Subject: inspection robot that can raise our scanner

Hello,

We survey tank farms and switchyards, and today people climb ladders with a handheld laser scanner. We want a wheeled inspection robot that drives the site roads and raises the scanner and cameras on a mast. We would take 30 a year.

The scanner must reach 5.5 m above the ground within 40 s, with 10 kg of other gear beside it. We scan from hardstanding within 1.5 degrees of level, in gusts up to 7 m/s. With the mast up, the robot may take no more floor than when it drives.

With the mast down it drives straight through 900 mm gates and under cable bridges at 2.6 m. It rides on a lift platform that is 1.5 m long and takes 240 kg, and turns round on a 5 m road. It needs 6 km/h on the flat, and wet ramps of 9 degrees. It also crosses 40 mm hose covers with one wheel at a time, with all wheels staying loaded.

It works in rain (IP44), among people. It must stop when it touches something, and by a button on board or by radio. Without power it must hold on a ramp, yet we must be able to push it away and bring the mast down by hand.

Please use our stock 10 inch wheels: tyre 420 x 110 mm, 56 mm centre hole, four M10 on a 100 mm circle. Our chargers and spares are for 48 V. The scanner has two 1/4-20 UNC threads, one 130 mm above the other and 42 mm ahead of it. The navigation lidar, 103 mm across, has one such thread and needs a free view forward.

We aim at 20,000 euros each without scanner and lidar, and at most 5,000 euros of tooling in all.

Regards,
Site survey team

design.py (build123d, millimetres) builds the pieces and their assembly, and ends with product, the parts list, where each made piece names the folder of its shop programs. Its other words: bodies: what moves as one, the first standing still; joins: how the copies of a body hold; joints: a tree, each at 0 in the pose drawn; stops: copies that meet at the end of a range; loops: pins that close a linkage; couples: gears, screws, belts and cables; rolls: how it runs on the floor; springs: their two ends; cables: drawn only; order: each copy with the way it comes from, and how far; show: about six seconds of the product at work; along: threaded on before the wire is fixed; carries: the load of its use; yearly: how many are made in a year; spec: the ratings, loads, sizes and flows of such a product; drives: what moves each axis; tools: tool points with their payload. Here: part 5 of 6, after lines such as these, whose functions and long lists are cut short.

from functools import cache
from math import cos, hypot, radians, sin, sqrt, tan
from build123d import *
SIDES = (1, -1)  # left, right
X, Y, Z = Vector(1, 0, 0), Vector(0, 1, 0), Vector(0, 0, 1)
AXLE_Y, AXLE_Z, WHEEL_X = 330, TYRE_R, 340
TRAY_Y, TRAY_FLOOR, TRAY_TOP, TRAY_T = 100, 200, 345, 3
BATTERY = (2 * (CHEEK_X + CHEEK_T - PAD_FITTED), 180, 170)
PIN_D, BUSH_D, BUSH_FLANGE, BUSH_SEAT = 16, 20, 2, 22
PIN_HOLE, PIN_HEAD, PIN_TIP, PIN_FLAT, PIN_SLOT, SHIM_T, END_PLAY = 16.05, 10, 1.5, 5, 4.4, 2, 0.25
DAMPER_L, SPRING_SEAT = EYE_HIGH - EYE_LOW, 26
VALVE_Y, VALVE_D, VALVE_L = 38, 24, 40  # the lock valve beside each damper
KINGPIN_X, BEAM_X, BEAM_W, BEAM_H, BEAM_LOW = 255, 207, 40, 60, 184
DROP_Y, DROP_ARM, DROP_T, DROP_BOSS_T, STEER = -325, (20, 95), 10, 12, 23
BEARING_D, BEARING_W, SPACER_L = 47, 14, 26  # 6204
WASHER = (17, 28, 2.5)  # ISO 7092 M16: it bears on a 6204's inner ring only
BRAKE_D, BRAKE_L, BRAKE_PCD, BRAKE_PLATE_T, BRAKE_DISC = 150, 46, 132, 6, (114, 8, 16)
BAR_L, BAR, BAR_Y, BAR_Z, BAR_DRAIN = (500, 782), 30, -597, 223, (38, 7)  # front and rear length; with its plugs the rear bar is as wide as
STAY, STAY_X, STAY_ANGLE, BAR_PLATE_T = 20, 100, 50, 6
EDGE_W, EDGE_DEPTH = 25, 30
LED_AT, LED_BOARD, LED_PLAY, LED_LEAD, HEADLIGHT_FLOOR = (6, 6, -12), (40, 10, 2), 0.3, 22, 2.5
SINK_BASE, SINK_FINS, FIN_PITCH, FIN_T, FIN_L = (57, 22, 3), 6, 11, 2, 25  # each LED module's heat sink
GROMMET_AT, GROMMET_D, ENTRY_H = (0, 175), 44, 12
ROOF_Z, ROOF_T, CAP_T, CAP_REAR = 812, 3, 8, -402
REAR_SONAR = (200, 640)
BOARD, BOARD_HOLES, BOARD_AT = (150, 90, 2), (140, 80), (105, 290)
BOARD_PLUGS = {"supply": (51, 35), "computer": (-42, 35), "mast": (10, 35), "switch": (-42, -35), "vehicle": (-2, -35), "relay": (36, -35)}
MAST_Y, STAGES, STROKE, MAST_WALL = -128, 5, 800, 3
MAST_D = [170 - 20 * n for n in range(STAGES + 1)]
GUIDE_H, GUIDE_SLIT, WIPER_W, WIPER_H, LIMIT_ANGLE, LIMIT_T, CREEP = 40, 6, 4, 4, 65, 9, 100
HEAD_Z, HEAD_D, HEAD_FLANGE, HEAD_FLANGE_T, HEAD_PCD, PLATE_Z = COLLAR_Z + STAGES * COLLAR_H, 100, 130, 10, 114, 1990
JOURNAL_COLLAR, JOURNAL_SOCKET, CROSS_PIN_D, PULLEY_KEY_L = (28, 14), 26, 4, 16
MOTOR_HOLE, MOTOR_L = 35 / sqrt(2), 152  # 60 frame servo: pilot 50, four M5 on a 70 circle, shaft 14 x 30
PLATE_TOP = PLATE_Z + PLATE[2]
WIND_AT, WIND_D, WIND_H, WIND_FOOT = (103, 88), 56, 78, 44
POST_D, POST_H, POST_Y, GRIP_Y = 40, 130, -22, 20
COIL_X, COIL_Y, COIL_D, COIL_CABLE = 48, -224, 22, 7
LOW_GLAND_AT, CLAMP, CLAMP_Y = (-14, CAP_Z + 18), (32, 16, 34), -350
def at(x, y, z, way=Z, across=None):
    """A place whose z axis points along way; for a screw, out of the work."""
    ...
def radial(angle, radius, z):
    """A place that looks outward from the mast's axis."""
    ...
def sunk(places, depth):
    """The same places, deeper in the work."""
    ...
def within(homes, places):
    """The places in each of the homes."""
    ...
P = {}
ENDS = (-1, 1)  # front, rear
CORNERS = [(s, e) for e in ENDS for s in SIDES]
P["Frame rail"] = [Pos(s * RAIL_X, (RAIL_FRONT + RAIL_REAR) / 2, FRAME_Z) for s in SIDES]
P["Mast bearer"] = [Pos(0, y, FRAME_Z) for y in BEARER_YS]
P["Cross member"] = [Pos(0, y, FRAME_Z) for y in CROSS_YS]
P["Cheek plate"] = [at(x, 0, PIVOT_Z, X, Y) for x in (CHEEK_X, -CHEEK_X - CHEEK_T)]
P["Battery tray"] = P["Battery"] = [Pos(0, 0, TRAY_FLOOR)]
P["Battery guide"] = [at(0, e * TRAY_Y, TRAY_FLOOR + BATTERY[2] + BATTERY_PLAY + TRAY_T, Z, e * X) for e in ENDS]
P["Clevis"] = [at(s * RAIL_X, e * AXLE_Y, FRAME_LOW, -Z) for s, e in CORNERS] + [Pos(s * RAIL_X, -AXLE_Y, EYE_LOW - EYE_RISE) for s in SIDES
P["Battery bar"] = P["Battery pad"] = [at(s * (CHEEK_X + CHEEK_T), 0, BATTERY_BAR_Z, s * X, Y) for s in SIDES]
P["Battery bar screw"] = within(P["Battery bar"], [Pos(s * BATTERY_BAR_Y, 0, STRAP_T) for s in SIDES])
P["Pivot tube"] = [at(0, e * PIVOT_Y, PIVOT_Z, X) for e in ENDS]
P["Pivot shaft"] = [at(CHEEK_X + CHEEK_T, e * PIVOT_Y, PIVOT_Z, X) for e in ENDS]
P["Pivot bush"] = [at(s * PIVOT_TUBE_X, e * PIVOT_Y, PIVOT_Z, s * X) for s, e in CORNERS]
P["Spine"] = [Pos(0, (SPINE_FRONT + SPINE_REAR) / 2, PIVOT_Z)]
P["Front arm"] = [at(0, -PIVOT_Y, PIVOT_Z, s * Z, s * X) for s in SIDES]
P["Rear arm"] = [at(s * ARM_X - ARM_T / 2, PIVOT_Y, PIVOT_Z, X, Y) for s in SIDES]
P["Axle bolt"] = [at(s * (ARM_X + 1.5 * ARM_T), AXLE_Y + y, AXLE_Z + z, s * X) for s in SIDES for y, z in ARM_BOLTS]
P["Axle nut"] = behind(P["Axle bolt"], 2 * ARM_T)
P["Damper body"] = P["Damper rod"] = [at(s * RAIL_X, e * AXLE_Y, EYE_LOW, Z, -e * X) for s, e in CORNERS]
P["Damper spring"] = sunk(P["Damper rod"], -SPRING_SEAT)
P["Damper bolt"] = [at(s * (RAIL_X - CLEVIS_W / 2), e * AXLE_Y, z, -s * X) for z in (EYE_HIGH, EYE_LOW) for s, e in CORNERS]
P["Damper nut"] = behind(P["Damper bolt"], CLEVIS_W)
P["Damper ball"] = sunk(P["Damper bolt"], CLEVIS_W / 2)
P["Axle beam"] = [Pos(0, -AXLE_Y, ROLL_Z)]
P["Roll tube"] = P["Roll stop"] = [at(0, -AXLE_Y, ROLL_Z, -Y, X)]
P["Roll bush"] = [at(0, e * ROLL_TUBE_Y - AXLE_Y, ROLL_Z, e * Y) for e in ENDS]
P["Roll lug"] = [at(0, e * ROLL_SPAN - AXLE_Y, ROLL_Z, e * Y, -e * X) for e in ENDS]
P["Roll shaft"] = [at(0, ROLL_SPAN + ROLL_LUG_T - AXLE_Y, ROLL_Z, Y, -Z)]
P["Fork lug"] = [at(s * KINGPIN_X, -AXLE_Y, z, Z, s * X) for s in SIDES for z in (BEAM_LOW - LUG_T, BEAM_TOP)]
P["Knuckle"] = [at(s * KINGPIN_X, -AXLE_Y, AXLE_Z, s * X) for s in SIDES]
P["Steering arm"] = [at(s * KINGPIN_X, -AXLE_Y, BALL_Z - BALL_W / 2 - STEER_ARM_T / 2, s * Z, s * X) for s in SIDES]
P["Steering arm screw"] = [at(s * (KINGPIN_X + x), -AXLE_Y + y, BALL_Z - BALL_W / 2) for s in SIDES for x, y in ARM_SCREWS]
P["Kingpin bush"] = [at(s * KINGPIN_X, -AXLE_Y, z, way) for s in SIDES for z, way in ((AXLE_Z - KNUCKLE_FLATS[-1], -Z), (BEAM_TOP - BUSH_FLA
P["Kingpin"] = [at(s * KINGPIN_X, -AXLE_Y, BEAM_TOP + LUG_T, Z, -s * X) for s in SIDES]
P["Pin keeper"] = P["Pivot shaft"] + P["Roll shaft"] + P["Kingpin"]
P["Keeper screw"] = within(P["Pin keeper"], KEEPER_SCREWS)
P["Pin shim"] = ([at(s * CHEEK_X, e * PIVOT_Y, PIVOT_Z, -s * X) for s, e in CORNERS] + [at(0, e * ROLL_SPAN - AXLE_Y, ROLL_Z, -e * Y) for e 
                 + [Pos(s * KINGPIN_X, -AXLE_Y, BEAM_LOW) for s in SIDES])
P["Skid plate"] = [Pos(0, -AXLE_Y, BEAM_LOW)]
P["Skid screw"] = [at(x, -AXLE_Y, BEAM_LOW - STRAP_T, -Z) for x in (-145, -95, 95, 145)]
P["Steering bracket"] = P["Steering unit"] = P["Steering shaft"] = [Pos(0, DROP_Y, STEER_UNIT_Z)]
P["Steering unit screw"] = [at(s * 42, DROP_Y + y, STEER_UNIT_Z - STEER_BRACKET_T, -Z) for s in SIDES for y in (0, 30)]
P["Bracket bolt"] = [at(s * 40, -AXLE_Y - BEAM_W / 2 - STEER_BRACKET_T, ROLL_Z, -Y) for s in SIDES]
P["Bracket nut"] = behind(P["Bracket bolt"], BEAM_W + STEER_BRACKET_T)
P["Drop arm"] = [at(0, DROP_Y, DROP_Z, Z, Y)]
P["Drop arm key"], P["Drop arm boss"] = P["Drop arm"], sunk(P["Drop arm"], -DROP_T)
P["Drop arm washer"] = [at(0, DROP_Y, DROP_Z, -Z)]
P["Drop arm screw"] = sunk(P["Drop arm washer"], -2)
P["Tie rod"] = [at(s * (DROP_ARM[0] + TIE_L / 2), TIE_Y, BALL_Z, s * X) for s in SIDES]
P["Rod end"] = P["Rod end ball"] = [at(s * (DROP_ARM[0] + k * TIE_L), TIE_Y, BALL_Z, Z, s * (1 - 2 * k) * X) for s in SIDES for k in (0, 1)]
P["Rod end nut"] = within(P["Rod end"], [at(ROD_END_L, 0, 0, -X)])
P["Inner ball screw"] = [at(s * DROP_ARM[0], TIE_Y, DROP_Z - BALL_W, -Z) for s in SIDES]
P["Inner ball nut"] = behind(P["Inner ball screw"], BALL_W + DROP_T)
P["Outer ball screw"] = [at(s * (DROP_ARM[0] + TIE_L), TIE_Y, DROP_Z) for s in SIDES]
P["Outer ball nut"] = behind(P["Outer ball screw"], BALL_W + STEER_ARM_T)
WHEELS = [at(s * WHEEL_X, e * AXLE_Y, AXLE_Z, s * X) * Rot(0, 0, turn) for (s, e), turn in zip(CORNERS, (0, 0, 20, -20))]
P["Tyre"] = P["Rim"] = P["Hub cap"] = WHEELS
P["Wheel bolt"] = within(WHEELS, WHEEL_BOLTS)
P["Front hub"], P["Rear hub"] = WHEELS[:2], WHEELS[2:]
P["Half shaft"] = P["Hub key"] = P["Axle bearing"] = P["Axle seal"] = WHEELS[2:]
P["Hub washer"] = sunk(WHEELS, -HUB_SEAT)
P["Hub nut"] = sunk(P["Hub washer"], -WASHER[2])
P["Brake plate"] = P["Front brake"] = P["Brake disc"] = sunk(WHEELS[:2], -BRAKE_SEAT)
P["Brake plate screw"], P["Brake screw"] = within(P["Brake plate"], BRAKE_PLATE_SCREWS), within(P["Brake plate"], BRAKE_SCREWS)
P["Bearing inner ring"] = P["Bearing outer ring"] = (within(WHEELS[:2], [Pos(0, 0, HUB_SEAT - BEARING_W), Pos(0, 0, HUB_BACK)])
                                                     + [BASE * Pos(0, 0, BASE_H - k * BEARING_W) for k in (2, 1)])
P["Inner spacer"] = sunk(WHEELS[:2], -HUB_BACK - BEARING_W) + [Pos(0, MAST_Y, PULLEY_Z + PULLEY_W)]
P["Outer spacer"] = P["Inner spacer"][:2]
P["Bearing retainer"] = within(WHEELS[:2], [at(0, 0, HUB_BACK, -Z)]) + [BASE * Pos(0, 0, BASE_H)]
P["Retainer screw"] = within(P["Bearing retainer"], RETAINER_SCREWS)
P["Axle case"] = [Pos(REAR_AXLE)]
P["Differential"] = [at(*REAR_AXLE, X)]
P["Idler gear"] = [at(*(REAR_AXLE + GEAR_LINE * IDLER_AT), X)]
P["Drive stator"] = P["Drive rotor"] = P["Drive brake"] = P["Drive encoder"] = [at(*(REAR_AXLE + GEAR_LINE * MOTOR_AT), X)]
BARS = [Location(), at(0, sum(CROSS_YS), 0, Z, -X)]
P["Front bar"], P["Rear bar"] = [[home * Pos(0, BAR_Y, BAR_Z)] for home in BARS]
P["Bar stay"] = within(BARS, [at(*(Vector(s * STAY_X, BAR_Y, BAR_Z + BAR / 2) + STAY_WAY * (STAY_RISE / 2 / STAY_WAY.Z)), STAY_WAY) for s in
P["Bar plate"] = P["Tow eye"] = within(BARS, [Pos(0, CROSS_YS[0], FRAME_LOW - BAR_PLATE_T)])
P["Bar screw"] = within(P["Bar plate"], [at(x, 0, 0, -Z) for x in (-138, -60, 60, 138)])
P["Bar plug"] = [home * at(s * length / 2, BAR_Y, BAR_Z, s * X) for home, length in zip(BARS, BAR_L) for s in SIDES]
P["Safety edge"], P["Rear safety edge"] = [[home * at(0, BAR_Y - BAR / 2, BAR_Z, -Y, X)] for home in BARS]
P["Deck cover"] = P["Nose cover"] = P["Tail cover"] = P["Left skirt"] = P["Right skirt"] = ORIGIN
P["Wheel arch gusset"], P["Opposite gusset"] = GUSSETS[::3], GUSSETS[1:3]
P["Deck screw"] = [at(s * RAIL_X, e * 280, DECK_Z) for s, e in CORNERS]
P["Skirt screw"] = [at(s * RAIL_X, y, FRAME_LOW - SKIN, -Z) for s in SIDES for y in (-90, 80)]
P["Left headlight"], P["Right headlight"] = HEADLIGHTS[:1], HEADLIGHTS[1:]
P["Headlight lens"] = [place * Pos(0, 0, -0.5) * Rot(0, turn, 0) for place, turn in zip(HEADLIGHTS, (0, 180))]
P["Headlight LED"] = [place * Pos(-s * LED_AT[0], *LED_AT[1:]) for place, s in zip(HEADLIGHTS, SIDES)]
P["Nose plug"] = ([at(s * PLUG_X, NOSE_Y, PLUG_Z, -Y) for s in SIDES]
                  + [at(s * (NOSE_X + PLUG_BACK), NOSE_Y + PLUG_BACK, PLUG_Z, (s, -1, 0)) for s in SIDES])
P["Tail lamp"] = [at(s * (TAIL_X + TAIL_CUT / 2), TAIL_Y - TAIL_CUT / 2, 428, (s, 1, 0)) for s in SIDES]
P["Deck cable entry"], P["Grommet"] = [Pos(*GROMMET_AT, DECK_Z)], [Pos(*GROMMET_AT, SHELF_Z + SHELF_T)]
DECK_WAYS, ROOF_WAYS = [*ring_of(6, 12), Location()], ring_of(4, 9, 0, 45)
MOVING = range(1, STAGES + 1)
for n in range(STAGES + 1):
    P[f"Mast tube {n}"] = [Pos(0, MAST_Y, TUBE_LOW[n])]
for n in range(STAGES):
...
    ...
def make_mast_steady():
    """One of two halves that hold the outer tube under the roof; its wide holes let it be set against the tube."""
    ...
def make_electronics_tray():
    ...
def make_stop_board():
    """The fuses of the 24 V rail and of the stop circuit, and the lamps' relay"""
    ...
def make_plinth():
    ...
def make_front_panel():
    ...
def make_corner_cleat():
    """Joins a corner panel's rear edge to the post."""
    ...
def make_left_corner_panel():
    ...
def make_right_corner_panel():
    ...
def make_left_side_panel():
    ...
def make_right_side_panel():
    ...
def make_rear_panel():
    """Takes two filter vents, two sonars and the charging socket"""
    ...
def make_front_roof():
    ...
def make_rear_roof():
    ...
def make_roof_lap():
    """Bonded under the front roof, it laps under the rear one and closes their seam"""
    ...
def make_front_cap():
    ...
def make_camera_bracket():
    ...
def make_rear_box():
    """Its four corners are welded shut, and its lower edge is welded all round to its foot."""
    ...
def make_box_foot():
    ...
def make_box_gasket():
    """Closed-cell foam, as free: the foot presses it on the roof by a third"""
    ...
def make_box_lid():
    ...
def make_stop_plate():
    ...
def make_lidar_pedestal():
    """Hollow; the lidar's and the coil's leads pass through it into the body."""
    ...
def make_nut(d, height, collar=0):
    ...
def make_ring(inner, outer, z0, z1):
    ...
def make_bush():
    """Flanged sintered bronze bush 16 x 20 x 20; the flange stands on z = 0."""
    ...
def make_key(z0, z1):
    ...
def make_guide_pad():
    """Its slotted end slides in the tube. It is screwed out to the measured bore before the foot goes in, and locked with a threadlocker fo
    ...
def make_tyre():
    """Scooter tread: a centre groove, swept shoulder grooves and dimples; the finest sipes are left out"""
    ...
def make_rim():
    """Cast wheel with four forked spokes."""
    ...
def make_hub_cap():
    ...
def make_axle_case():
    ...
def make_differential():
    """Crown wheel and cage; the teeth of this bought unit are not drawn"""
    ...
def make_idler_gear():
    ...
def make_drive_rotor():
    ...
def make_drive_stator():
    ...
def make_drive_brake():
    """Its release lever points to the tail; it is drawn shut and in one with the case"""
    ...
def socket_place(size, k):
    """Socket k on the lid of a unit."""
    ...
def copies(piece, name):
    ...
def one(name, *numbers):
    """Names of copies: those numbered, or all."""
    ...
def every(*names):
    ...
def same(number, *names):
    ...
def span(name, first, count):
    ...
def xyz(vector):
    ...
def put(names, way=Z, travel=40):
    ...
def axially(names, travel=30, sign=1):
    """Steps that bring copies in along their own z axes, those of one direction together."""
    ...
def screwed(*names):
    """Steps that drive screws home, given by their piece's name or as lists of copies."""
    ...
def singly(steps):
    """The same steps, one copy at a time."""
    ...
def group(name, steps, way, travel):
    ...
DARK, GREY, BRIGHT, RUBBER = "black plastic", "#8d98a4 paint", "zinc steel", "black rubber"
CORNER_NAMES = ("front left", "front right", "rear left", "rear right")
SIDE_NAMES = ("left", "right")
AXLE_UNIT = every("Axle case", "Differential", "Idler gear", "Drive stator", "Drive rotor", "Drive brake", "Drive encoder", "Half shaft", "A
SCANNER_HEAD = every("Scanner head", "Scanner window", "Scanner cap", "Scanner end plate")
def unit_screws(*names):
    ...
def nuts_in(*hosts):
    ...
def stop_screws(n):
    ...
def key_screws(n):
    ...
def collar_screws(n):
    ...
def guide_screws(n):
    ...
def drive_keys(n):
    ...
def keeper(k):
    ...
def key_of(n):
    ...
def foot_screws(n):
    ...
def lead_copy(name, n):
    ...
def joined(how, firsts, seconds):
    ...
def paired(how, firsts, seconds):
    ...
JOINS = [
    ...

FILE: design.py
    *joined("weld", one("Bar stay", 1, 2), ["Front bar-1", "Bar plate-1"]), *joined("weld", one("Bar stay", 3, 4), ["Rear bar-1", "Bar plate-2"]),
    *paired("weld", one("Tow eye"), one("Bar plate")), ["Rear box-1", "Box foot-1", "weld"], ["Box gasket-1", "Box foot-1", "glue"],
    *joined("weld", every("Nose cover", "Tail cover", "Wheel arch gusset", "Opposite gusset"), ["Deck cover-1"]),
    *paired("weld", every("Wheel arch gusset", "Opposite gusset"), 2 * every("Nose cover", "Tail cover")),
    *[join for k, posts in enumerate((one("Body post", 1, 2), one("Middle post"), one("Body post", 3, 4)), 1) for join in joined("weld", posts, same(k, "Floor tube", "Roof tube"))],
    *paired("weld", one("Mast sleeve"), 4 * ["Mast bearer-1"] + 4 * ["Mast bearer-2"]), *paired("weld", one("Frame sleeve"), 3 * one("Frame rail") + 2 * one("Axle beam")),
    ["Drop arm boss-1", "Drop arm-1", "weld"], *joined("press", one("Lidar dowel"), ["Lidar pedestal-1"]), *paired("press", one("Clinch nut"), HOSTS["Clinch nut"]),
    *paired("crimp", every("Rivet nut", "Frame rivet nut"), HOSTS["Rivet nut"] + HOSTS["Frame rivet nut"]),
    *joined("glue", one("Roof lap"), ["Front roof-1"]), *paired("glue", one("Battery pad"), one("Battery bar")), ["Mast seal-1", "Mast tube 0-1", "glue"],
    *joined("weld", one("Top rail"), every("Roof tube", "Steady tube")), *joined("weld", one("Nose tube"), ["Roof tube-1", "Upper front rail-1"]),
    *paired("press", one("Pivot bush"), one("Pivot tube", 1, 1, 2, 2)), *paired("press", one("Kingpin bush"), one("Knuckle", 1, 1, 2, 2)),
    ["Cross pin-1", "Screw journal-1", "press"], ["Cross pin-1", "Lead screw-1", "press"], *[join for n in MOVING[1:] for join in joined("glue", drive_keys(n), one(f"Lead screw {n}"))],
    *paired("press", one("Bar plug"), 2 * one("Front bar") + 2 * one("Rear bar")), *paired("glue", every("Safety edge", "Rear safety edge"), every("Front bar", "Rear bar")),
    *joined("glue", every("Left headlight", "Right headlight"), ["Nose cover-1"]), *joined("glue", one("Tail lamp"), ["Tail cover-1"]),
    *paired("glue", every("Headlight lens", "Headlight LED"), 2 * every("Left headlight", "Right headlight")),
    *joined("snap", one("Nose plug"), ["Nose cover-1"]), *joined("snap", every("Roof plug", "Roof cable entry", "Mast cable entry"), ["Rear roof-1"]), ["Deck cable entry-1", "Deck cover-1", "snap"],
    *joined("snap", one("Rocker switch"), ["Right corner panel-1"]), *joined("snap", one("Filter vent"), ["Rear panel-1"]),
]

# ---------------------------------------------------------------- order of assembly


def set_nuts(*hosts):
    return singly(axially(nuts_in(*hosts), 15))


def with_nuts(copy):
    """Builds a sheet piece aside with its nuts; it is then put under its name with an @."""
    return [{"group": copy, "steps": put(copy) + set_nuts(copy)}]


def bearing(k):
    return same(k, "Bearing inner ring", "Bearing outer ring")


def pinned(pin, length, k, way):
    """A pin, and its keeper k, which slides into the slot from that way."""
    return axially([pin], length) + put(keeper(k)[0], way, 30) + screwed(keeper(k)[1:])


def bar(k, name, way):
    steps = put(f"{name}-1") + put(span("Bar stay", 2 * k - 1, 2)) + put(f"Bar plate-{k}") + put(f"Tow eye-{k}", -Z) + axially(span("Bar plug", 2 * k - 1, 2), 20) + put(one(("Safety edge", "Rear safety edge")[k - 1]), way)
    return group(name.lower(), steps, way, 100)


def front_corner(k, out):
    knuckle = (put(f"Knuckle-{k}") + put(f"Steering arm-{k}") + screwed(span("Steering arm screw", 2 * k - 1, 2)) + axially(span("Kingpin bush", 2 * k - 1, 2))
               + put(f"Brake plate-{k}", out, 100) + screwed(span("Brake plate screw", 4 * k - 3, 4)) + put(same(k, "Front brake", "Brake disc"), out, 100) + screwed(span("Brake screw", 4 * k - 3, 4)))
    hub = (put(f"Front hub-{k}") + put(bearing(2 * k - 1), -out, 60) + put(same(k, "Outer spacer", "Inner spacer"), -out, 50) + put(bearing(2 * k), -out, 20)
           + put(f"Bearing retainer-{k}", -out, 10) + screwed(span("Retainer screw", 3 * k - 2, 3)))
    return (group(f"knuckle {k}", knuckle, out, 90) + put(f"Pin shim-{k + 6}", -Y) + pinned(f"Kingpin-{k}", 90, k + 3, -Y)
            + group(f"hub {k}", hub, out, 90) + put(f"Hub washer-{k}", out) + put(f"Hub nut-{k}", out))


def tie_rod(k, out):
    ends = [put(same(j, "Rod end", "Rod end ball")) + put(f"Rod end nut-{j}", way, 25) for j, way in ((2 * k - 1, out), (2 * k, -out))]
    steps = put(f"Tie rod-{k}") + group(f"rod end {2 * k - 1}", ends[0], -out, 20) + group(f"rod end {2 * k}", ends[1], out, 20)
    return group(f"tie rod {k}", steps, Y, 40)


def fitted_tube(n):
    """Tube n with its key and stop block, which a jig holds in the bore for their screws."""
    steps = put(f"Mast tube {n}-1") + put(key_of(n), -Z, 1330) + screwed(key_screws(n)) + put(f"Stop block-{n + 1}", Z, 500) + screwed(stop_screws(n))
    return group(f"tube {n}", steps, Z, 1400)


def fitted_screw(n):
    """Hollow screw n with its keys, bearing and snap ring."""
    steps = put(f"Lead screw {n}-1") + axially(drive_keys(n), 10) + put(same(1, f"Screw bearing {n} inner ring", f"Screw bearing {n} outer ring"), -Z, 15) + put(f"Snap ring {n}-1", -Z, 6)
    return group(f"screw {n}", steps, -Z, 950)


def fitted_foot(n):
    """Foot n; the screw that stands in it, which is wound up into the nut above; and its own nut, which goes on in the quarter turn that lets all collars close together."""
    steps = group(f"foot {n}", put(f"Foot {n}-1") + axially(span("Guide pad", 4 * n - 3, 4), 10), -Z, 40) + screwed(foot_screws(n))
    return steps + (fitted_screw(n + 1) if n < STAGES else []) + put(lead_copy("Lead nut", n), -Z, 20) + screwed(span("Lead nut screw", 4 * n - 3, 4))


FRONT_BEAM = (
    put("Axle beam-1") + put("Roll tube-1", -Y, 110) + put(one("Frame sleeve", 7, 8), -Y, 45) + put(one("Fork lug", 1, 3), -Z) + put(one("Fork lug", 2, 4)) + put(one("Clevis", 5, 6))
    + set_nuts("Axle beam-1") + axially(one("Roll bush"))
    + front_corner(1, X) + front_corner(2, -X)
    + group("steering", put("Steering bracket-1") + put(every("Steering unit", "Steering shaft")) + screwed("Steering unit screw") + put("Drop arm key-1", Y, 10)
            + group("drop arm", put("Drop arm-1") + put("Drop arm boss-1"), -Z, 25) + put("Drop arm washer-1", -Z, 10) + screwed("Drop arm screw"), -Y, 150)
    + screwed("Bracket bolt") + axially(one("Bracket nut"), 15) + tie_rod(1, X) + tie_rod(2, -X)
    + screwed("Inner ball screw", "Outer ball screw") + axially(every("Inner ball nut", "Outer ball nut"), 20) + put("Skid plate-1", -Z) + screwed("Skid screw"))
FRONT_AXLE = (
    put("Spine-1") + put("Pivot tube-1", X, 200) + put(every("Front arm", "Roll lug", "Roll stop")) + axially(one("Pivot bush", 1, 2))
    + group("front beam", FRONT_BEAM, Z, 110) + put(one("Pin shim", 5, 6), X) + pinned("Roll shaft-1", 195, 3, X))
REAR_AXLE_STEPS = (
    put("Pivot tube-2") + put("Rear arm-1", X) + put("Rear arm-2", -X) + axially(one("Pivot bush", 3, 4)) + put(AXLE_UNIT, Y, 80) + screwed("Axle bolt") + axially(one("Axle nut"), 20)
    + [step for k in (1, 2) for step in put(f"Hub key-{k}", Plane(WHEELS[k + 1]).x_dir, 10)]
    + axially(one("Rear hub"), 90) + axially(one("Hub washer", 3, 4)) + axially(one("Hub nut", 3, 4)))
DECK = (
    put("Deck cover-1") + put("Nose cover-1", -Y) + put("Tail cover-1", Y) + put(every("Wheel arch gusset", "Opposite gusset"), -Z, 70)
    + [step for k, name in enumerate(("Left headlight", "Right headlight"), 1)
       for step in group(name.lower(), put(f"{name}-1") + put(f"Headlight LED-{k}", Y, 20) + put(f"Headlight lens-{k}", -Y, 10), Y, 20)]
    + axially(one("Nose plug"), 10) + axially(one("Tail lamp"), 10, -1) + put("Deck cable entry-1", Z, 10))
MAST = (
    put(f"Mast tube {STAGES}-1") + fitted_foot(STAGES) + [step for n in reversed(MOVING[:-1]) for step in fitted_tube(n) + fitted_foot(n)]
    + group("first screw", put("Screw journal-1") + put("Lead screw-1", Z, 30) + axially(["Cross pin-1"], 30), -Z, 900) + fitted_tube(0)
    + group("mast base", put("Mast base-1") + put(bearing(5)) + put(bearing(6)) + put("Bearing retainer-3") + screwed(span("Retainer screw", 7, 3)), -Z, 110)
    + screwed("Base tube screw")
    + [step for n in range(STAGES) for step in put(f"Guide {n}-1", Z, 170) + put(f"Wiper {n}-1", Z, 130) + put(f"Collar {n}-1", Z, 140) + screwed(collar_screws(n), guide_screws(n))]
    + put("Foot plate-1", -Z, 70) + screwed("Base screw") + put(every("Mast motor", "Mast motor rotor"), Z, 45) + put(one("Nut strip"), -Z, 10)
    + put(one("Mast motor washer"), Z, 10) + screwed("Mast motor screw")
    + put("Inner spacer-3", -Z, 75) + put("Pulley key-1", X, 10) + put("Screw pulley-1", -Z, 50) + put("Pulley washer-1", -Z, 30) + put("Pulley nut-1", -Z, 30)
    + put("Motor pulley-1", -Z, 25) + screwed("Motor pulley screw")
    + [{"put": ["Belt-1"], "in_place": "wound"}] + put("Belt guard-1", -Z, 60) + screwed("Guard screw"))
BODY_FRAME = (
    put(one("Floor tube")) + put(one("Floor sleeve")) + put(every("Body post", "Middle post")) + put(one("Roof tube")) + put("Top rail-1", X) + put("Top rail-2", -X) + put(one("Steady tube"), -Z)
    + put(one("Nose tube"), -Y) + put("Upper front rail-1", -Y) + set_nuts(*list(RIVET_NUTS)[:-1]))
ELECTRONICS = (
    put("Electronics tray-1") + set_nuts("Electronics tray-1") + put("Grommet-1", Z, 10) + put(every(*TRAY_UNITS)) + screwed(unit_screws(*TRAY_UNITS))
    + put(one("Board spacer"), Z, 10) + put("Stop board-1") + screwed("Board screw"))
INSTRUMENTS = (
    put("Mast head-1") + put("Top plate-1") + screwed("Plate screw") + put("Scanner post-1") + put(every("Scanner body", "Scanner camera", "Scanner rotor") + SCANNER_HEAD)
    + screwed("Post screw", "Grip screw") + put(one("Lamp bracket")) + screwed("Lamp bracket screw") + put(every("Lamp", "Lamp lens"), Z, 100) + axially(one("Lamp knob"), 10) + axially(["Cable gland-2"], 10)
    + put("Splitter-1") + screwed(unit_screws("Splitter")) + put("Wind sensor-1") + screwed("Wind sensor screw"))
ORDER = (

    put(one("Frame rail")) + put(every("Mast bearer", "Cross member")) + put(one("Mast sleeve") + span("Frame sleeve", 1, 6), Z, 45)
    + put(one("Cheek plate"), -Z) + with_nuts("Battery tray-1") + put("@Battery tray-1", -Z, 300) + put("Battery guide-1", -Y, 50) + put("Battery guide-2", Y, 50)
    + put(span("Clevis", 1, 4), -Z) + set_nuts(*every("Frame rail", "Cross member"))
    + axially(every(*CHASSIS_UNITS)) + screwed(unit_screws(*CHASSIS_UNITS))
    + group("front axle", FRONT_AXLE, -Z, 300) + group("rear axle", REAR_AXLE_STEPS, -Z, 300)
    + put(span("Pin shim", 1, 4), -Z) + pinned("Pivot shaft-1", 370, 1, -Y) + pinned("Pivot shaft-2", 370, 2, Y)
    + [{"put": same(k, "Damper body", "Damper rod", "Damper spring") + one("Damper ball", k, k + 4), "path": [[0, -90 if e < 0 else -50, 0], [s * 250, 0, 0]]} for k, (s, e) in enumerate(CORNERS, 1)]
    + [{"put": [copy], "path": [[-s * 47, 0, 0], [0, -e * 100, 0], [s * 400, 0, 0]]} for copy, (s, e) in zip(one("Damper bolt"), 2 * CORNERS)] + axially(one("Damper nut"), 15)
    + bar(1, "Front bar", -Y) + bar(2, "Rear bar", Y) + screwed("Bar screw")
    + group("deck", DECK, Z, 150) + screwed("Deck screw")
    + group("mast", MAST, Z, 100) + screwed("Mast bolt") + singly(axially(span("Mast nut", 1, 4), 17)) + [{"put": span("Mast nut", 5, 4), "path": [[0, 0, -16.3], [0, 110, 0], [500, 0, 0]]}]
    + put("Battery-1", X, 400) + [step for k, s in enumerate(SIDES, 1) for step in group(f"battery bar {k}", put(f"Battery bar-{k}") + put(f"Battery pad-{k}", -s * X), s * X, 30)]
    + screwed("Battery bar screw")
    + group("body frame", BODY_FRAME, Z, 1550) + screwed("Body bolt") + singly(axially(one("Body nut"), 15))
    + put("Mast steady-1", -Y, 95) + put("Mast steady-2", Y, 95) + put(one("Steady washer"), Z, 10) + screwed("Steady screw")
    + [{"put": ["Mast seal-1"], "in_place": "wound"}] + axially(one("Limit switch"), 10) + screwed("Limit switch screw")
    + put(one("Rubber mount"), Z, 10) + [{"group": "electronics", "steps": ELECTRONICS}, {"put": ["@electronics"], "path": [[0, 0, 10], [0, 340, 0]]}] + singly(screwed("Tray screw"))
    + put("Plinth-1", -Y) + put("Lower front rail-1", -Y) + set_nuts("Lower front rail-1") + screwed("Plinth screw")
    + group("camera", put("Camera bracket-1") + put("Depth camera-1", -Y) + screwed("Camera screw"), -Y, 40) + screwed("Camera bracket screw")
    + with_nuts("Corner cleat-1") + with_nuts("Corner cleat-2") + put("@Corner cleat-1", X) + put("@Corner cleat-2", -X) + screwed("Corner screw")
    + with_nuts("Left corner panel-1") + put("@Left corner panel-1", X, 60) + with_nuts("Right corner panel-1") + put("@Right corner panel-1", -X, 60)
    + screwed("Cleat screw") + axially(one("Rocker switch"))
    + group("front panel", put("Front panel-1") + [step for k in range(1, 5) for step in put(same(k, "Sonar", "Sonar transducer"), Plane(P["Sonar"][k - 1]).z_dir, 30)]
            + axially(span("Panel nut", 1, 4), 25), -Y, 80) + screwed("Front screw", "Facet screw")
    + with_nuts("Left side panel-1") + put("@Left side panel-1", X) + with_nuts("Right side panel-1") + put("@Right side panel-1", -X) + screwed("Side screw")
    + group("rear panel", put("Rear panel-1") + axially(every("Charge socket", "Filter vent"))
            + [step for k in (5, 6) for step in put(same(k, "Sonar", "Sonar transducer"), Y, 30)] + axially(span("Panel nut", 5, 3), 25), Y, 40) + screwed("Rear screw")
    + [{"group": "front roof", "steps": put("Front roof-1") + set_nuts("Front roof-1") + put(one("Roof lap"), -Z, 10)}, {"put": ["@front roof"], "path": [[0, 0, 10], [0, -100, 0]]}]
    + with_nuts("Rear roof-1") + [{"put": ["@Rear roof-1"], "path": [[0, 0, 10], [0, 100, 0]]}] + screwed("Roof screw") + put(every("Roof cable entry", "Mast cable entry", "Roof plug"), Z, 10)
    + put("Front cap-1") + screwed("Cap screw") + put(every(*BOX_UNITS)) + screwed(unit_screws(*BOX_UNITS))
    + group("rear box", put("Rear box-1") + set_nuts("Rear box-1") + put("Box foot-1", -Z) + put("Box gasket-1", -Z) + put("Stop plate-1", Y) + screwed("Stop plate screw")
            + axially(every("Stop button", "Reset button", "Key switch", "Antenna"), 50)
            + [{"put": span("Panel nut", 8, 3), "path": [[0, -70, 0], [0, 0, -130]]}] + axially(span("Panel nut", 11, 2), 45), Z, 80)
    + screwed("Box screw") + put("Box lid-1") + screwed("Lid screw")
    + group("lidar", put("Lidar pedestal-1") + put(one("Lidar dowel"), Z, 10) + put(every("Lidar base", "Lidar window", "Lidar cap", "Lidar rotor")) + screwed("Lidar screw") + axially(["Cable gland-1"], 10), Z, 20)
    + screwed("Pedestal screw") + put("Cable clamp-1") + screwed("Clamp screw") + group("instruments", INSTRUMENTS, Z, 50) + screwed("Head screw")
    + put("Left skirt-1", -Z, 60) + put("Right skirt-1", -Z, 60) + screwed("Skirt screw")
    + [step for k in range(1, 5) for step in put(same(k, "Tyre", "Rim", "Hub cap"), Plane(WHEELS[k - 1]).z_dir, 120)] + screwed("Wheel bolt"))

# ---------------------------------------------------------------- cables


def socket(name, k):
    size, place = UNITS[name]
    return place * socket_place(size, k)


def out(place, length, z=None):
    """The point that far out from a terminal, moved up or down to height z if that is given."""
    point = (place * Pos(0, 0, length)).position
    return point if z is None else Vector(point.X, point.Y, z)


def run(body, d, *stations):
    """A cable's points on one body: straight from station to station, with round corners."""
    points = [p.position if isinstance(p, Location) else Vector(p) for p in stations]
    legs = [b - a for a, b in zip(points, points[1:])]
    half = [0, *[tan(radians(a.get_angle(b) / 2)) for a, b in zip(legs, legs[1:])], 0]
    fits = [0.98 * leg.length / max(half[k] + half[k + 1], 0.001) for k, leg in enumerate(legs)]
    through = [(points[0], legs[0])]
    for k in range(1, len(legs)):
        back = half[k] * min(4.5 * d, fits[k - 1], fits[k])
        through += [(points[k] - legs[k - 1].normalized() * back, legs[k - 1]), (points[k] + legs[k].normalized() * back, legs[k])]
    return [[body, xyz(point), xyz(way.normalized())] for point, way in [*through, (points[-1], legs[-1])]]


def cable(d, through, finish=RUBBER):
    return {"d": d, "finish": finish, "through": through}


def lead(d, *stations, body="frame", finish=RUBBER):
    return cable(d, run(body, d, *stations), finish)


def hop(d, a, b, z, *between, body="frame"):
    """Between two upright terminals, at height z."""
    return lead(d, a, out(a, 0, z), *[(x, y, z) for x, y in between], out(b, 0, z), b, body=body)


def riser(k, z, end):
    """Way k through the deck's entry and the tray's grommet, and on at height z to an upright terminal."""
    spot = P["Deck cable entry"][0] * DECK_WAYS[k]
    return out(spot, 0, LANE), out(spot, 0, z), out(end, 0, z), end


def climb(place, length, z=None):
    """Out of a terminal under the deck, and up to the lane over the battery."""
    return place, out(place, length), out(place, length, z or LANE)


def coil():
    """The coiled lead from the top plate, down beside the mast, and in two spare loops on the roof. It is 1.4 m long when closed, and spans 5.1 m,
    3.7 times that, with the mast out."""
    roof = ROOF_Z + COIL_D / 2 + COIL_CABLE / 2 + 3
    line = Spline((COIL_X - 3, COIL_Y, PLATE_Z - 45), (COIL_X, COIL_Y - 3, 1750), (COIL_X + 12, COIL_Y - 22, 1378), (52, -315, 982), (50, -298, 880), (78, -262, roof + 6),
                  (138, -246, roof), (186, -298, roof), (146, -356, roof), (78, -346, roof), (32, -292, roof), (-8, -254, roof + 4), (-62, -254, roof), (-110, -292, roof),
                  (-72, -318, roof + 4), tangents=(-Z, X))
    through, along, side = [], 0, X
    while along < line.length:
        centre, way = line @ (along / line.length), line % (along / line.length)
        pitch, side = COIL_CABLE + 0.3 + 12 * max(0, 1 - along / 700), (side - way * side.dot(way)).normalized()
        stage = max(0, STAGES - int((along + 150) // 200))
        through.append([f"stage {stage}" if stage else "frame", xyz(centre + side * COIL_D / 2), xyz((way.cross(side) * 3.14 * COIL_D + way * pitch).normalized())])
        along, side = along + pitch / 4, way.cross(side)
    return through


def into_box(k, z, end):
    """Way k through the roof's entry, and on at height z to an upright terminal in the rear box."""
    return out(PORT_WAYS[k], 0, z), out(end, 0, z), end


def brake_lead(k, *start):
    """To a front brake, with its slack over the kingpin."""
    s, end = SIDES[k], P["Front brake"][k] * at(BRAKE_D / 2, 0, BRAKE_L / 2, X)
    z = out(end, 20).Z
    return cable(5, run("frame", 5, *start, (s * 140, -176, z), (s * 140, -258, z), (s * 185, -266, z))
                 + run(f"{SIDE_NAMES[k]} knuckle", 5, (s * (KINGPIN_X - 10), 25 - AXLE_Y, z), (s * (KINGPIN_X + 10), -AXLE_Y, z), out(end, 20), end))


def valve_lead(k):
    """To a damper's lock valve; the front ones go over the battery."""
    (s, e), start = CORNERS[k], LOCKS[(1, 4, 0, 3)[k]]
    end = P["Damper body"][k] * at(0, VALVE_Y + VALVE_D / 2, DAMPER_L - SPRING_SEAT - VALVE_L / 2, Y)
    way = [out(start, 45), (s * 120, 181, 300), (s * 165, 172, 397), (s * 165, -175, 397)] if e < 0 else [out(start, 62), (s * 150, 205, 340)]
    return cable(4, run("frame", 4, start, *way) + run(f"{CORNER_NAMES[k]} damper", 4, out(end, 35), end))


LANE, TOP_STAGE, POWER = 407, f"stage {STAGES}", "#d2691e rubber"
PLUGS = {name: P["Stop board"][0] * Pos(x, y, BOARD[2]) for name, (x, y) in BOARD_PLUGS.items()}
FUSE, BRANCH, LINE, RELAY, BRAKES, LOCKS, DRIVE, VEHICLE, COMPUTER, SWITCH, HOIST, CONVERTER, ROUTER, SAFETY, RECEIVER, SPLITTER = (
    [socket(name, k) for k in range(UNITS[name][0][3])]
    for name in ("Main fuse", "Branch fuse", "Line contactor", "Contactor", "Brake driver", "Lock driver", "Drive controller", "Vehicle controller", "Computer", "Network switch",
                 "Mast driver", "Converter", "Router", "Safety relay", "Stop receiver", "Splitter"))
PORT_WAYS = within([ROOF_PORT], ROOF_WAYS)
ANTENNA_IN = [place * at(0, 0, -12, -Z) for place in P["Antenna"]]
BATTERY_OUT, BATTERY_IN = [at(BATTERY[0] / 2 + 11, e * 25, TRAY_FLOOR + 130, e * Y) for e in ENDS]
STEERING_IN = [P["Steering unit"][0] * Pos(s * 40, 25, 62) for s in SIDES]
MOTOR_IN = [P["Drive stator"][0] * at(r, 0, z, X) for r, z in ((68, 125), (48, 209), (29, 239))]
MAST_MOTOR_IN = [P["Mast motor"][0] * place for place in (at(0, 38, 115, Y), at(20, 0, MOTOR_L))]
SONAR_IN = [[place * at(x, 0, -24, -Z) for x in (-4, 4)] for place in P["Sonar"]]
LAMP_IN = [place * at(0, -25, -30, -Z) for place in P["Lamp"]]
HEADLIGHT_IN = [place * at(-s * LED_LEAD, 0, -HEADLIGHT_FLOOR - SINK_BASE[2], -Z) for place, s in zip(P["Headlight LED"], SIDES)]
TAIL_IN = [place * at(-8, 0, -50, -Z) for place in P["Tail lamp"]]
ROCKER_IN = [place * at(0, 0, -22, -Z) for place in P["Rocker switch"]]
LIMIT_IN, MAST_PORT = sunk(P["Limit switch"], -LIMIT_T), P["Mast cable entry"][0]
CAMERA_IN, CHARGE_IN, BUTTON_IN, RESET_IN, KEY_IN = (
    P[name][0] * at(0, y, z, -Z) for name, y, z in (("Depth camera", -2, 0), ("Charge socket", 0, -25), ("Stop button", 0, -45), ("Reset button", 0, -45), ("Key switch", 0, -45)))
LIDAR_IN, SCANNER_IN, WIND_IN = P["Lidar base"][0] * at(30, 0, 0, -Z), TOP * at(16, GRIP_Y, 45, X), P["Wind sensor"][0] * at(WIND_FOOT / 2, 0, 12, X)
EDGE_X = STAY_X + 25
EDGE_IN = within(BARS, [at(s * EDGE_X, BAR_Y - BAR / 2 - 4, BAR_Z + EDGE_W / 2) for s in SIDES])
LOW_GLAND, TOP_GLAND = P["Cable gland"]

# 48 V: battery (20 Ah, 80 A for 10 s, with isolator) - 80 A fuse - line contactor - contactor - drive controller (25 A, 45 A peak, 10 mm2).
#       Contactor - 30 A fuse - mast driver (15 A, 30 A peak, 4 mm2). Contactor - 10 A fuse - steering unit (6 A, 12 A peak, 1.5 mm2).
#       Battery - 15 A fuse - converter, which the lower rocker switches on. Charging socket - the battery's protected charging port (58 V, 5 A).
# 24 V: converter (15 A) - stop board (fused: 7.5 A controls, 7.5 A mast top, 5 A stop circuit and brakes) - vehicle controller, computer, switch, safety relay,
#       and by the coil scanner and lamps. The coil has four 0.75 mm2 cores, which lose 2.5 V at the lamps' 3.3 A, and the data pairs of scanner and wind sensor,
#       which the board passes on to switch and computer. Each of the board's six flanged plugs has its own number of poles, and all have ground on pin 1 and 24 V on pin 2.
#       The switch feeds router and lidar over their Ethernet leads; the computer gives 5 V to depth camera and inertial unit, and 24 V to both sonar chains.
#       Router and stop receiver each have a coaxial lead to an antenna outside the rear box.
# Drive controller: phases and encoder of the rear motor. Brake driver: the rear brake and both front brakes (24 V, 1 A each), released, the front ones by degrees, on the vehicle controller's signal.
# Lock driver: the four dampers' valves (24 V, 0.4 A each) and their switches. They are open only while the robot drives; shut, they hold both swing arms and the rocking beam.
# Mast driver: phases, encoder, and three limit switches. The stages are geared together, so the lowest switch says that all are stowed; under the middle one
#       the mast creeps, as the collars close. The encoder ends the stroke; should it fail to, the top switch stops the motor short of the stop blocks.
# Steering unit: driver and angle sensor inside. Scanner and lidar: their motors' drivers inside. CAN: computer - vehicle controller - drive controller and steering; computer - mast driver.
# Vehicle controller: head and tail lamps, the brakes' release and the lock driver. The upper rocker jogs the mast.
# Stop circuit: button, the two safety edges in series, and radio stop each have two channels into the safety relay. Its outputs feed the two contactors' coils (0.3 A each) and the brake driver;
#       when they open, all three drives lose 48 V and all three brakes close. It stays off until the reset button is pressed with both mirror contacts closed.
#       The line contactor closes first; the other follows after a second, when its resistor has charged the drives' capacitors with 1.5 A at most.
#       While the key switch is held, the relay passes over the edges alone, for 10 s and at creeping speed, so that the robot can be backed off what it touches.
#       Without power each brake is let off by its lever, and the robot is pushed, or towed by its eyes.
# Interlocks: the robot drives only with the mast stowed; at 1 m/s at most in reverse, on slopes over 5 degrees and beyond half lock; and it creeps at 0.06 m/s
#       where lidar or sonars see something within 2 m of its path. From there it stops in 8 mm, of the 14 that a safety edge gives. The front bar ends inside the tyres' tracks:
#       for what the corner sonars see in those tracks, and the rear ones while it backs in a curve, it stops 0.3 m short. It lifts only braked, with all four dampers locked and within 2 degrees of level:
#       fully while the wind sensor's gusts stay under 8 m/s, and half way under 10. It lowers the mast by itself above these, when the sensor is silent,
#       when the inertial unit reads more than 3 degrees, and when the battery is down to a tenth.
CABLES = [
    lead(10, BATTERY_OUT, out(BATTERY_OUT, 170), out(FUSE[2], 59), FUSE[2], finish=POWER),
    lead(10, FUSE[0], out(FUSE[0], 57), out(LINE[0], 35), LINE[0], finish=POWER),
    lead(10, LINE[1], out(LINE[1], 35), out(RELAY[4], 35), RELAY[4], finish=POWER),
    lead(9, RELAY[0], out(RELAY[0], 32), out(BRANCH[2], 54), BRANCH[2], finish=POWER),
    lead(9, RELAY[1], out(RELAY[1], 52), (-135, -210, LANE), (-135, 200, LANE), out(DRIVE[3], 42), DRIVE[3], finish=POWER),
    lead(7, *climb(BRANCH[1], 32), *riser(4, 645, HOIST[0]), finish=POWER),
    lead(7, *climb(FUSE[1], 32), *riser(5, 625, CONVERTER[0]), finish=POWER),
    lead(6, *climb(RELAY[2], 22, 388), (-30, 120, 388), *riser(3, 760, PORT_WAYS[3])[:3], *into_box(3, 904, SAFETY[4])),
    lead(5, RELAY[3], out(RELAY[3], 20), out(LINE[2], 20), LINE[2]), lead(5, LINE[3], out(LINE[3], 18), out(BRAKES[0], 40), BRAKES[0]),
    lead(4, *climb(VEHICLE[2], 32, 397), (out(BRAKES[1], 0).X, 60, 397), *climb(BRAKES[1], 24, 397)[::-1]),
    brake_lead(0, BRAKES[3], out(BRAKES[3], 40), (-80, -176, 220), (140, -176, 220)), brake_lead(1, BRAKES[4], out(BRAKES[4], 40)),
    cable(5, run("frame", 5, *climb(BRAKES[2], 24, 392), (-90, 190, 392))
          + run("rear swing", 5, (0, 330, 378), (0, out(MOTOR_IN[1], 0).Y, 378), out(MOTOR_IN[1], 0, 378), MOTOR_IN[1])),
    lead(6, BATTERY_IN, out(BATTERY_IN, 145), (150, 215, LANE), *riser(0, 620, CHARGE_IN)[:2], out(CHARGE_IN, 60), CHARGE_IN),
    lead(6, *climb(VEHICLE[0], 62, 375), (60, 240, LANE), *riser(1, 575, PLUGS["vehicle"])),
    lead(5, *climb(VEHICLE[7], 75, 375), (-20, 240, LANE), *riser(2, 640, COMPUTER[7])),
    lead(5, VEHICLE[9], out(VEHICLE[9], 35), out(DRIVE[0], 25), DRIVE[0]),
    lead(5, VEHICLE[8], out(VEHICLE[8], 20), out(LOCKS[2], 32), LOCKS[2]), *[valve_lead(k) for k in range(4)],
    cable(7, run("frame", 7, BRANCH[0], out(BRANCH[0], 60), (-115, -235, 345)) + run("front axle", 7, (-70, -280, 385), out(STEERING_IN[1], 39), STEERING_IN[1]), POWER),
    cable(5, run("frame", 5, *climb(VEHICLE[6], 22, LANE + 6), (30, 60, LANE + 6), (30, -130, LANE + 6), (30, -215, 395)) + run("front axle", 5, (40, -280, 395), out(STEERING_IN[0], 49), STEERING_IN[0])),
    *[cable(d, run("frame", d, DRIVE[k], out(DRIVE[k], 15)) + run("rear swing", d, (x, 330, z), (x, out(end, 0).Y, z), out(end, 0, z), end), finish)
      for d, k, x, z, end, finish in ((9, 1, 20, 365, MOTOR_IN[0], POWER), (5, 2, -20, 386, MOTOR_IN[2], RUBBER))],
    lead(4, *climb(VEHICLE[1], 20), out(HEADLIGHT_IN[0], 600), HEADLIGHT_IN[0]),
    lead(4, *climb(VEHICLE[5], 48, 385), (-150, 180, 385), out(HEADLIGHT_IN[1], 700), HEADLIGHT_IN[1]),
    *[lead(4, *climb(VEHICLE[k], 110, out(end, 0).Z), out(end, 140), end) for k, end in zip((3, 4), TAIL_IN)],
    lead(4, EDGE_IN[1], out(EDGE_IN[1], 25), (-EDGE_X, -475, LANE), (-EDGE_X, 550, LANE), out(EDGE_IN[2], 25), EDGE_IN[2]),
    lead(4, EDGE_IN[0], out(EDGE_IN[0], 25), (EDGE_X, -475, LANE), (EDGE_X, -100, LANE), (84, 60, LANE), (*GROMMET_AT, LANE), (*GROMMET_AT, 775),
         out(PORT_WAYS[0], 0, 775), *into_box(0, 918, SAFETY[3])),
    hop(6, CONVERTER[1], PLUGS["supply"], 590), hop(6, PLUGS["computer"], COMPUTER[6], 605), hop(5, PLUGS["switch"], SWITCH[4], 596),
    hop(5, COMPUTER[0], SWITCH[0], 600), hop(4, COMPUTER[3], socket("Inertial unit", 0), 612), hop(5, COMPUTER[5], HOIST[1], 655),
    lead(7, HOIST[2], out(HOIST[2], 33), out(MAST_MOTOR_IN[0], 40), MAST_MOTOR_IN[0], finish=POWER), hop(5, HOIST[3], MAST_MOTOR_IN[1], 665),
    lead(4, HOIST[4], out(HOIST[4], 50), (120, 60, 614), out(LIMIT_IN[0], 45), LIMIT_IN[0]),
    lead(4, HOIST[5], out(HOIST[5], 0, 680), (110, 40, 680), out(LIMIT_IN[1], 45), LIMIT_IN[1]),
    lead(4, HOIST[7], out(HOIST[7], 0, 735), out(MAST_PORT, 0, 735), out(MAST_PORT, 40),
         *[radial(LIMIT_ANGLE, MAST_D[0] / 2 + 2.5, z) for z in (ROOF_Z + 110, STOP_Z[0] - 90)], out(LIMIT_IN[2], 28), LIMIT_IN[2]),
    lead(4, HOIST[6], out(HOIST[6], 0, 640), (200, -300, 640), out(ROCKER_IN[1], 330, 640), out(ROCKER_IN[1], 60), ROCKER_IN[1]),
    lead(4, CONVERTER[2], out(CONVERTER[2], 0, 680), (-100, 340, 680), (-200, 60, 680), (-200, -300, 533), out(ROCKER_IN[0], 40), ROCKER_IN[0]),
    lead(5, SWITCH[3], out(SWITCH[3], 0, 720), out(PORT_WAYS[1], 0, 720), *into_box(1, 885, ROUTER[1])),
    lead(5, PLUGS["relay"], out(PLUGS["relay"], 0, 690), out(PORT_WAYS[2], 0, 740), *into_box(2, 890, SAFETY[5])),
    *[lead(5, SAFETY[k], out(SAFETY[k], 0, out(end, 0).Z), out(end, 50), end) for k, end in ((0, BUTTON_IN), (1, RESET_IN), (6, KEY_IN))], hop(4, SAFETY[2], RECEIVER[0], 896),
    *[lead(3, start, out(start, 0, out(end, 0).Z), out(end, 25), end) for start, end in zip((ROUTER[0], RECEIVER[1]), ANTENNA_IN)],
    lead(4, COMPUTER[4], out(COMPUTER[4], 0, REAR_SONAR[1]), out(SONAR_IN[5][0], 40), SONAR_IN[5][0]),
    lead(4, SONAR_IN[5][1], out(SONAR_IN[5][1], 18), out(SONAR_IN[4][0], 18), SONAR_IN[4][0]),
    lead(5, SWITCH[2], out(SWITCH[2], 0, 735), (-125, -300, 735), out(CAP_PORT * Pos(10, 0, 0), 0, 735), out(CAP_PORT * Pos(10, 0, 0), 5), out(LIDAR_IN, 20), LIDAR_IN),
    lead(5, COMPUTER[2], out(COMPUTER[2], 0, 650), (-120, -300, 650), out(CAMERA_IN, 90), CAMERA_IN),
    lead(4, COMPUTER[1], out(COMPUTER[1], 0, 630), (-175, -300, 630), out(SONAR_IN[3][1], 75), SONAR_IN[3][1]),
    *[lead(4, a, out(a, first), *between, out(b, second), b) for a, first, between, second, b in
      ((SONAR_IN[3][0], 22, [], 50, SONAR_IN[1][1]), (SONAR_IN[1][0], 70, [], 70, SONAR_IN[0][0]), (SONAR_IN[0][1], 50, [], 22, SONAR_IN[2][0]))],
    cable(COIL_CABLE, run(TOP_STAGE, COIL_CABLE, SPLITTER[0], out(SPLITTER[0], 22), out(TOP_GLAND, 0, out(SPLITTER[0], 22).Z), out(TOP_GLAND, 28)) + coil()
          + run("frame", COIL_CABLE, (-50, -318, LOW_GLAND_AT[1]), out(LOW_GLAND, 82), out(LOW_GLAND, -51), out(LOW_GLAND, -51, 710), (125, -300, 710),
                (125, 60, 710), out(PLUGS["mast"], 0, 710), PLUGS["mast"])),
    lead(4, SPLITTER[1], out(SPLITTER[1], 14), (75, MAST_Y + 42, PLATE_TOP + 32), out(SCANNER_IN, 25), SCANNER_IN, body=TOP_STAGE),
    lead(4, SPLITTER[3], out(SPLITTER[3], 16), out(LAMP_IN[0], 30), LAMP_IN[0], body=TOP_STAGE),
    lead(4, SPLITTER[2], out(SPLITTER[2], 16), (60, MAST_Y + 62, PLATE_TOP + 26), (-60, MAST_Y + 62, PLATE_TOP + 20), out(LAMP_IN[1], 40), LAMP_IN[1], body=TOP_STAGE),
    lead(4, SPLITTER[4], out(SPLITTER[4], 16), out(WIND_IN, 35), WIND_IN, body=TOP_STAGE),
]

if __name__ == "__main__":
    assembly = Compound(children=[
        *copies(make_frame_rail(), "Frame rail"),  # Frame rail
        *copies(make_mast_bearer(), "Mast bearer"),  # Mast bearer
        *copies(make_cross_member(), "Cross member"),  # Cross member
        *copies(make_mast_sleeve(), "Mast sleeve"),  # Mast sleeve
        *copies(make_frame_sleeve(), "Frame sleeve"),  # Frame sleeve
        *copies(make_cheek_plate(), "Cheek plate"),  # Cheek plate
        *copies(make_battery_tray(), "Battery tray"),  # Battery tray
        *copies(make_clevis(), "Clevis"),  # Clevis
        *copies(make_battery_bar(), "Battery bar"),  # Battery bar
        *copies(make_pivot_tube(), "Pivot tube"),  # Pivot tube
        *copies(make_front_arm(), "Front arm"),  # Front arm
        *copies(make_spine(), "Spine"),  # Spine
        *copies(make_roll_tube(), "Roll tube"),  # Roll tube
        *copies(make_roll_lug(), "Roll lug"),  # Roll lug
        *copies(make_roll_stop(), "Roll stop"),  # Roll stop
        *copies(make_roll_shaft(), "Roll shaft"),  # Roll shaft
        *copies(make_brake_plate(), "Brake plate"),  # Brake plate
        *copies(make_battery_guide(), "Battery guide"),  # Battery guide
        *copies(make_rear_arm(), "Rear arm"),  # Rear arm
        *copies(make_axle_beam(), "Axle beam"),  # Axle beam
        *copies(make_fork_lug(), "Fork lug"),  # Fork lug
        *copies(make_steering_bracket(), "Steering bracket"),  # Steering bracket
        *copies(make_skid_plate(), "Skid plate"),  # Skid plate
        *copies(make_front_bar(), "Front bar"),  # Front bar
        *copies(make_rear_bar(), "Rear bar"),  # Rear bar
        *copies(make_bar_stay(), "Bar stay"),  # Bar stay
        *copies(make_bar_plate(), "Bar plate"),  # Bar plate
        *copies(make_tow_eye(), "Tow eye"),  # Tow eye
        *copies(make_steering_arm(), "Steering arm"),  # Steering arm
        *copies(make_drop_arm(), "Drop arm"),  # Drop arm
        *copies(make_drop_arm_boss(), "Drop arm boss"),  # Drop arm boss
        *copies(make_pivot_shaft(), "Pivot shaft"),  # Pivot shaft
        *copies(make_kingpin(), "Kingpin"),  # Kingpin
        *copies(make_pin_keeper(), "Pin keeper"),  # Pin keeper
        *copies(make_knuckle(), "Knuckle"),  # Knuckle
        *copies(make_front_hub(), "Front hub"),  # Front hub
        *copies(make_rear_hub(), "Rear hub"),  # Rear hub
        *copies(make_tie_rod(), "Tie rod"),  # Tie rod
        *copies(make_bearing_retainer(), "Bearing retainer"),  # Bearing retainer
        *copies(make_inner_spacer(), "Inner spacer"),  # Inner spacer
        *copies(make_outer_spacer(), "Outer spacer"),  # Outer spacer
        *copies(make_nut_strip(), "Nut strip"),  # Nut strip
        *copies(make_deck_cover(), "Deck cover"),  # Deck cover
        *copies(make_nose_cover(), "Nose cover"),  # Nose cover
        *copies(make_tail_cover(), "Tail cover"),  # Tail cover
        *copies(make_wheel_arch_gusset(), "Wheel arch gusset"),  # Wheel arch gusset
        *copies(make_opposite_gusset(), "Opposite gusset"),  # Opposite gusset
        *copies(make_corner_cleat(), "Corner cleat"),  # Corner cleat
        *copies(make_left_skirt(), "Left skirt"),  # Left skirt
        *copies(make_right_skirt(), "Right skirt"),  # Right skirt
        *copies(make_plinth(), "Plinth"),  # Plinth
        *copies(make_front_panel(), "Front panel"),  # Front panel
        *copies(make_left_corner_panel(), "Left corner panel"),  # Left corner panel
        *copies(make_right_corner_panel(), "Right corner panel"),  # Right corner panel
        *copies(make_left_side_panel(), "Left side panel"),  # Left side panel
        *copies(make_right_side_panel(), "Right side panel"),  # Right side panel
        *copies(make_rear_panel(), "Rear panel"),  # Rear panel
        *copies(make_front_roof(), "Front roof"),  # Front roof
        *copies(make_rear_roof(), "Rear roof"),  # Rear roof
        *copies(make_front_cap(), "Front cap"),  # Front cap
        *copies(make_rear_box(), "Rear box"),  # Rear box
        *copies(make_box_foot(), "Box foot"),  # Box foot
        *copies(make_box_gasket(), "Box gasket"),  # Box gasket
        *copies(make_box_lid(), "Box lid"),  # Box lid
        *copies(make_stop_plate(), "Stop plate"),  # Stop plate
        *copies(make_lamp_bracket(), "Lamp bracket"),  # Lamp bracket
        *copies(make_camera_bracket(), "Camera bracket"),  # Camera bracket
        *copies(make_electronics_tray(), "Electronics tray"),  # Electronics tray
        *copies(make_roof_lap(), "Roof lap"),  # Roof lap
        *copies(make_left_headlight(), "Left headlight"),  # Left headlight
        *copies(make_right_headlight(), "Right headlight"),  # Right headlight
        *copies(make_belt_guard(), "Belt guard"),  # Belt guard
        *copies(make_headlight_lens(), "Headlight lens"),  # Headlight lens
        *copies(make_mast_tube_0(), "Mast tube 0"),  # Mast tube 0
        *copies(make_mast_tube_1(), "Mast tube 1"),  # Mast tube 1
        *copies(make_mast_tube_2(), "Mast tube 2"),  # Mast tube 2
        *copies(make_mast_tube_3(), "Mast tube 3"),  # Mast tube 3
        *copies(make_mast_tube_4(), "Mast tube 4"),  # Mast tube 4
        *copies(make_mast_tube_5(), "Mast tube 5"),  # Mast tube 5
        *copies(make_collar_0(), "Collar 0"),  # Collar 0
        *copies(make_collar_1(), "Collar 1"),  # Collar 1
        *copies(make_collar_2(), "Collar 2"),  # Collar 2
        *copies(make_collar_3(), "Collar 3"),  # Collar 3
        *copies(make_collar_4(), "Collar 4"),  # Collar 4
        *copies(make_mast_head(), "Mast head"),  # Mast head
        *copies(make_guide_0(), "Guide 0"),  # Guide 0
        *copies(make_guide_1(), "Guide 1"),  # Guide 1
        *copies(make_guide_2(), "Guide 2"),  # Guide 2
        *copies(make_guide_3(), "Guide 3"),  # Guide 3
        *copies(make_guide_4(), "Guide 4"),  # Guide 4
        *copies(make_guide_pad(), "Guide pad"),  # Guide pad
        *copies(make_foot_1(), "Foot 1"),  # Foot 1
        *copies(make_foot_2(), "Foot 2"),  # Foot 2
        *copies(make_foot_3(), "Foot 3"),  # Foot 3
        *copies(make_foot_4(), "Foot 4"),  # Foot 4
        *copies(make_foot_5(), "Foot 5"),  # Foot 5
        *copies(make_mast_base(), "Mast base"),  # Mast base
        *copies(make_foot_plate(), "Foot plate"),  # Foot plate
        *copies(make_mast_steady(), "Mast steady"),  # Mast steady
        *copies(make_outer_key(), "Outer key"),  # Outer key
        *copies(make_inner_key(), "Inner key"),  # Inner key
        *copies(make_stop_block(), "Stop block"),  # Stop block
        *copies(make_top_plate(), "Top plate"),  # Top plate
        *copies(make_scanner_post(), "Scanner post"),  # Scanner post
        *copies(make_lidar_pedestal(), "Lidar pedestal"),  # Lidar pedestal
        *copies(make_floor_tube(), "Floor tube"),  # Floor tube
        *copies(make_floor_sleeve(), "Floor sleeve"),  # Floor sleeve
        *copies(make_body_post(), "Body post"),  # Body post
        *copies(make_middle_post(), "Middle post"),  # Middle post
        *copies(make_roof_tube(), "Roof tube"),  # Roof tube
        *copies(make_top_rail(), "Top rail"),  # Top rail
        *copies(make_steady_tube(), "Steady tube"),  # Steady tube
        *copies(make_nose_tube(), "Nose tube"),  # Nose tube
        *copies(make_upper_front_rail(), "Upper front rail"),  # Upper front rail
        *copies(make_lower_front_rail(), "Lower front rail"),  # Lower front rail
        *copies(make_stop_board(), "Stop board"),  # Stop board
        *copies(make_bush(), "Pivot bush"),  # Pivot bush
        *copies(make_bush(), "Roll bush"),  # Roll bush
        *copies(make_bush(), "Kingpin bush"),  # Kingpin bush
        *copies(make_nut(8, 6.8, 2.4), "Damper nut"),  # Damper nut
        *copies(make_nut(8, 6.8, 2.4), "Bracket nut"),  # Bracket nut
        *copies(make_nut(8, 6.8, 2.4), "Body nut"),  # Body nut
        *copies(make_nut(10, 8.4, 3), "Axle nut"),  # Axle nut
        *copies(make_nut(10, 8.4, 3), "Inner ball nut"),  # Inner ball nut
        *copies(make_nut(10, 8.4, 3), "Outer ball nut"),  # Outer ball nut
        *copies(make_nut(10, 8.4, 3), "Mast nut"),  # Mast nut
        *copies(make_nut(16, 14.8, 4.8), "Hub nut"),  # Hub nut
        *copies(make_nut(16, 14.8, 4.8), "Pulley nut"),  # Pulley nut
        *copies(make_nut(10, 5), "Rod end nut"),  # Rod end nut
        *copies(make_nut(22, 4), "Panel nut"),  # Panel nut
        *copies(make_ring(8.4, 28, 0, 2), "Drop arm washer"),  # Drop arm washer
        *copies(make_ring(*WASHER[:2], 0, WASHER[2]), "Hub washer"),  # Hub washer
        *copies(make_ring(*WASHER[:2], 0, WASHER[2]), "Pulley washer"),  # Pulley washer
        *copies(make_ring(PIN_D + 0.2, 28, 0, SHIM_T), "Pin shim"),  # Pin shim
        *copies(make_ring(20, 28.6, 0, BEARING_W), "Bearing inner ring"),  # Bearing inner ring
        *copies(make_ring(28.7, BEARING_D, 0, BEARING_W), "Bearing outer ring"),  # Bearing outer ring
        *copies(make_key(-28, 8), "Hub key"),  # Hub key
        *copies(make_key(0, DROP_T + DROP_BOSS_T), "Drop arm key"),  # Drop arm key
        *copies(make_key(-PULLEY_KEY_L / 2, PULLEY_KEY_L / 2), "Pulley key"),  # Pulley key
        *copies(make_tyre(), "Tyre"),  # Tyre
        *copies(make_rim(), "Rim"),  # Rim
        *copies(make_hub_cap(), "Hub cap"),  # Hub cap
        *copies(make_axle_case(), "Axle case"),  # Axle case
        *copies(make_differential(), "Differential"),  # Differential
        *copies(make_idler_gear(), "Idler gear"),  # Idler gear
        *copies(make_drive_rotor(), "Drive rotor"),  # Drive rotor
        *copies(make_drive_stator(), "Drive stator"),  # Drive stator
        *copies(make_drive_brake(), "Drive brake"),  # Drive brake
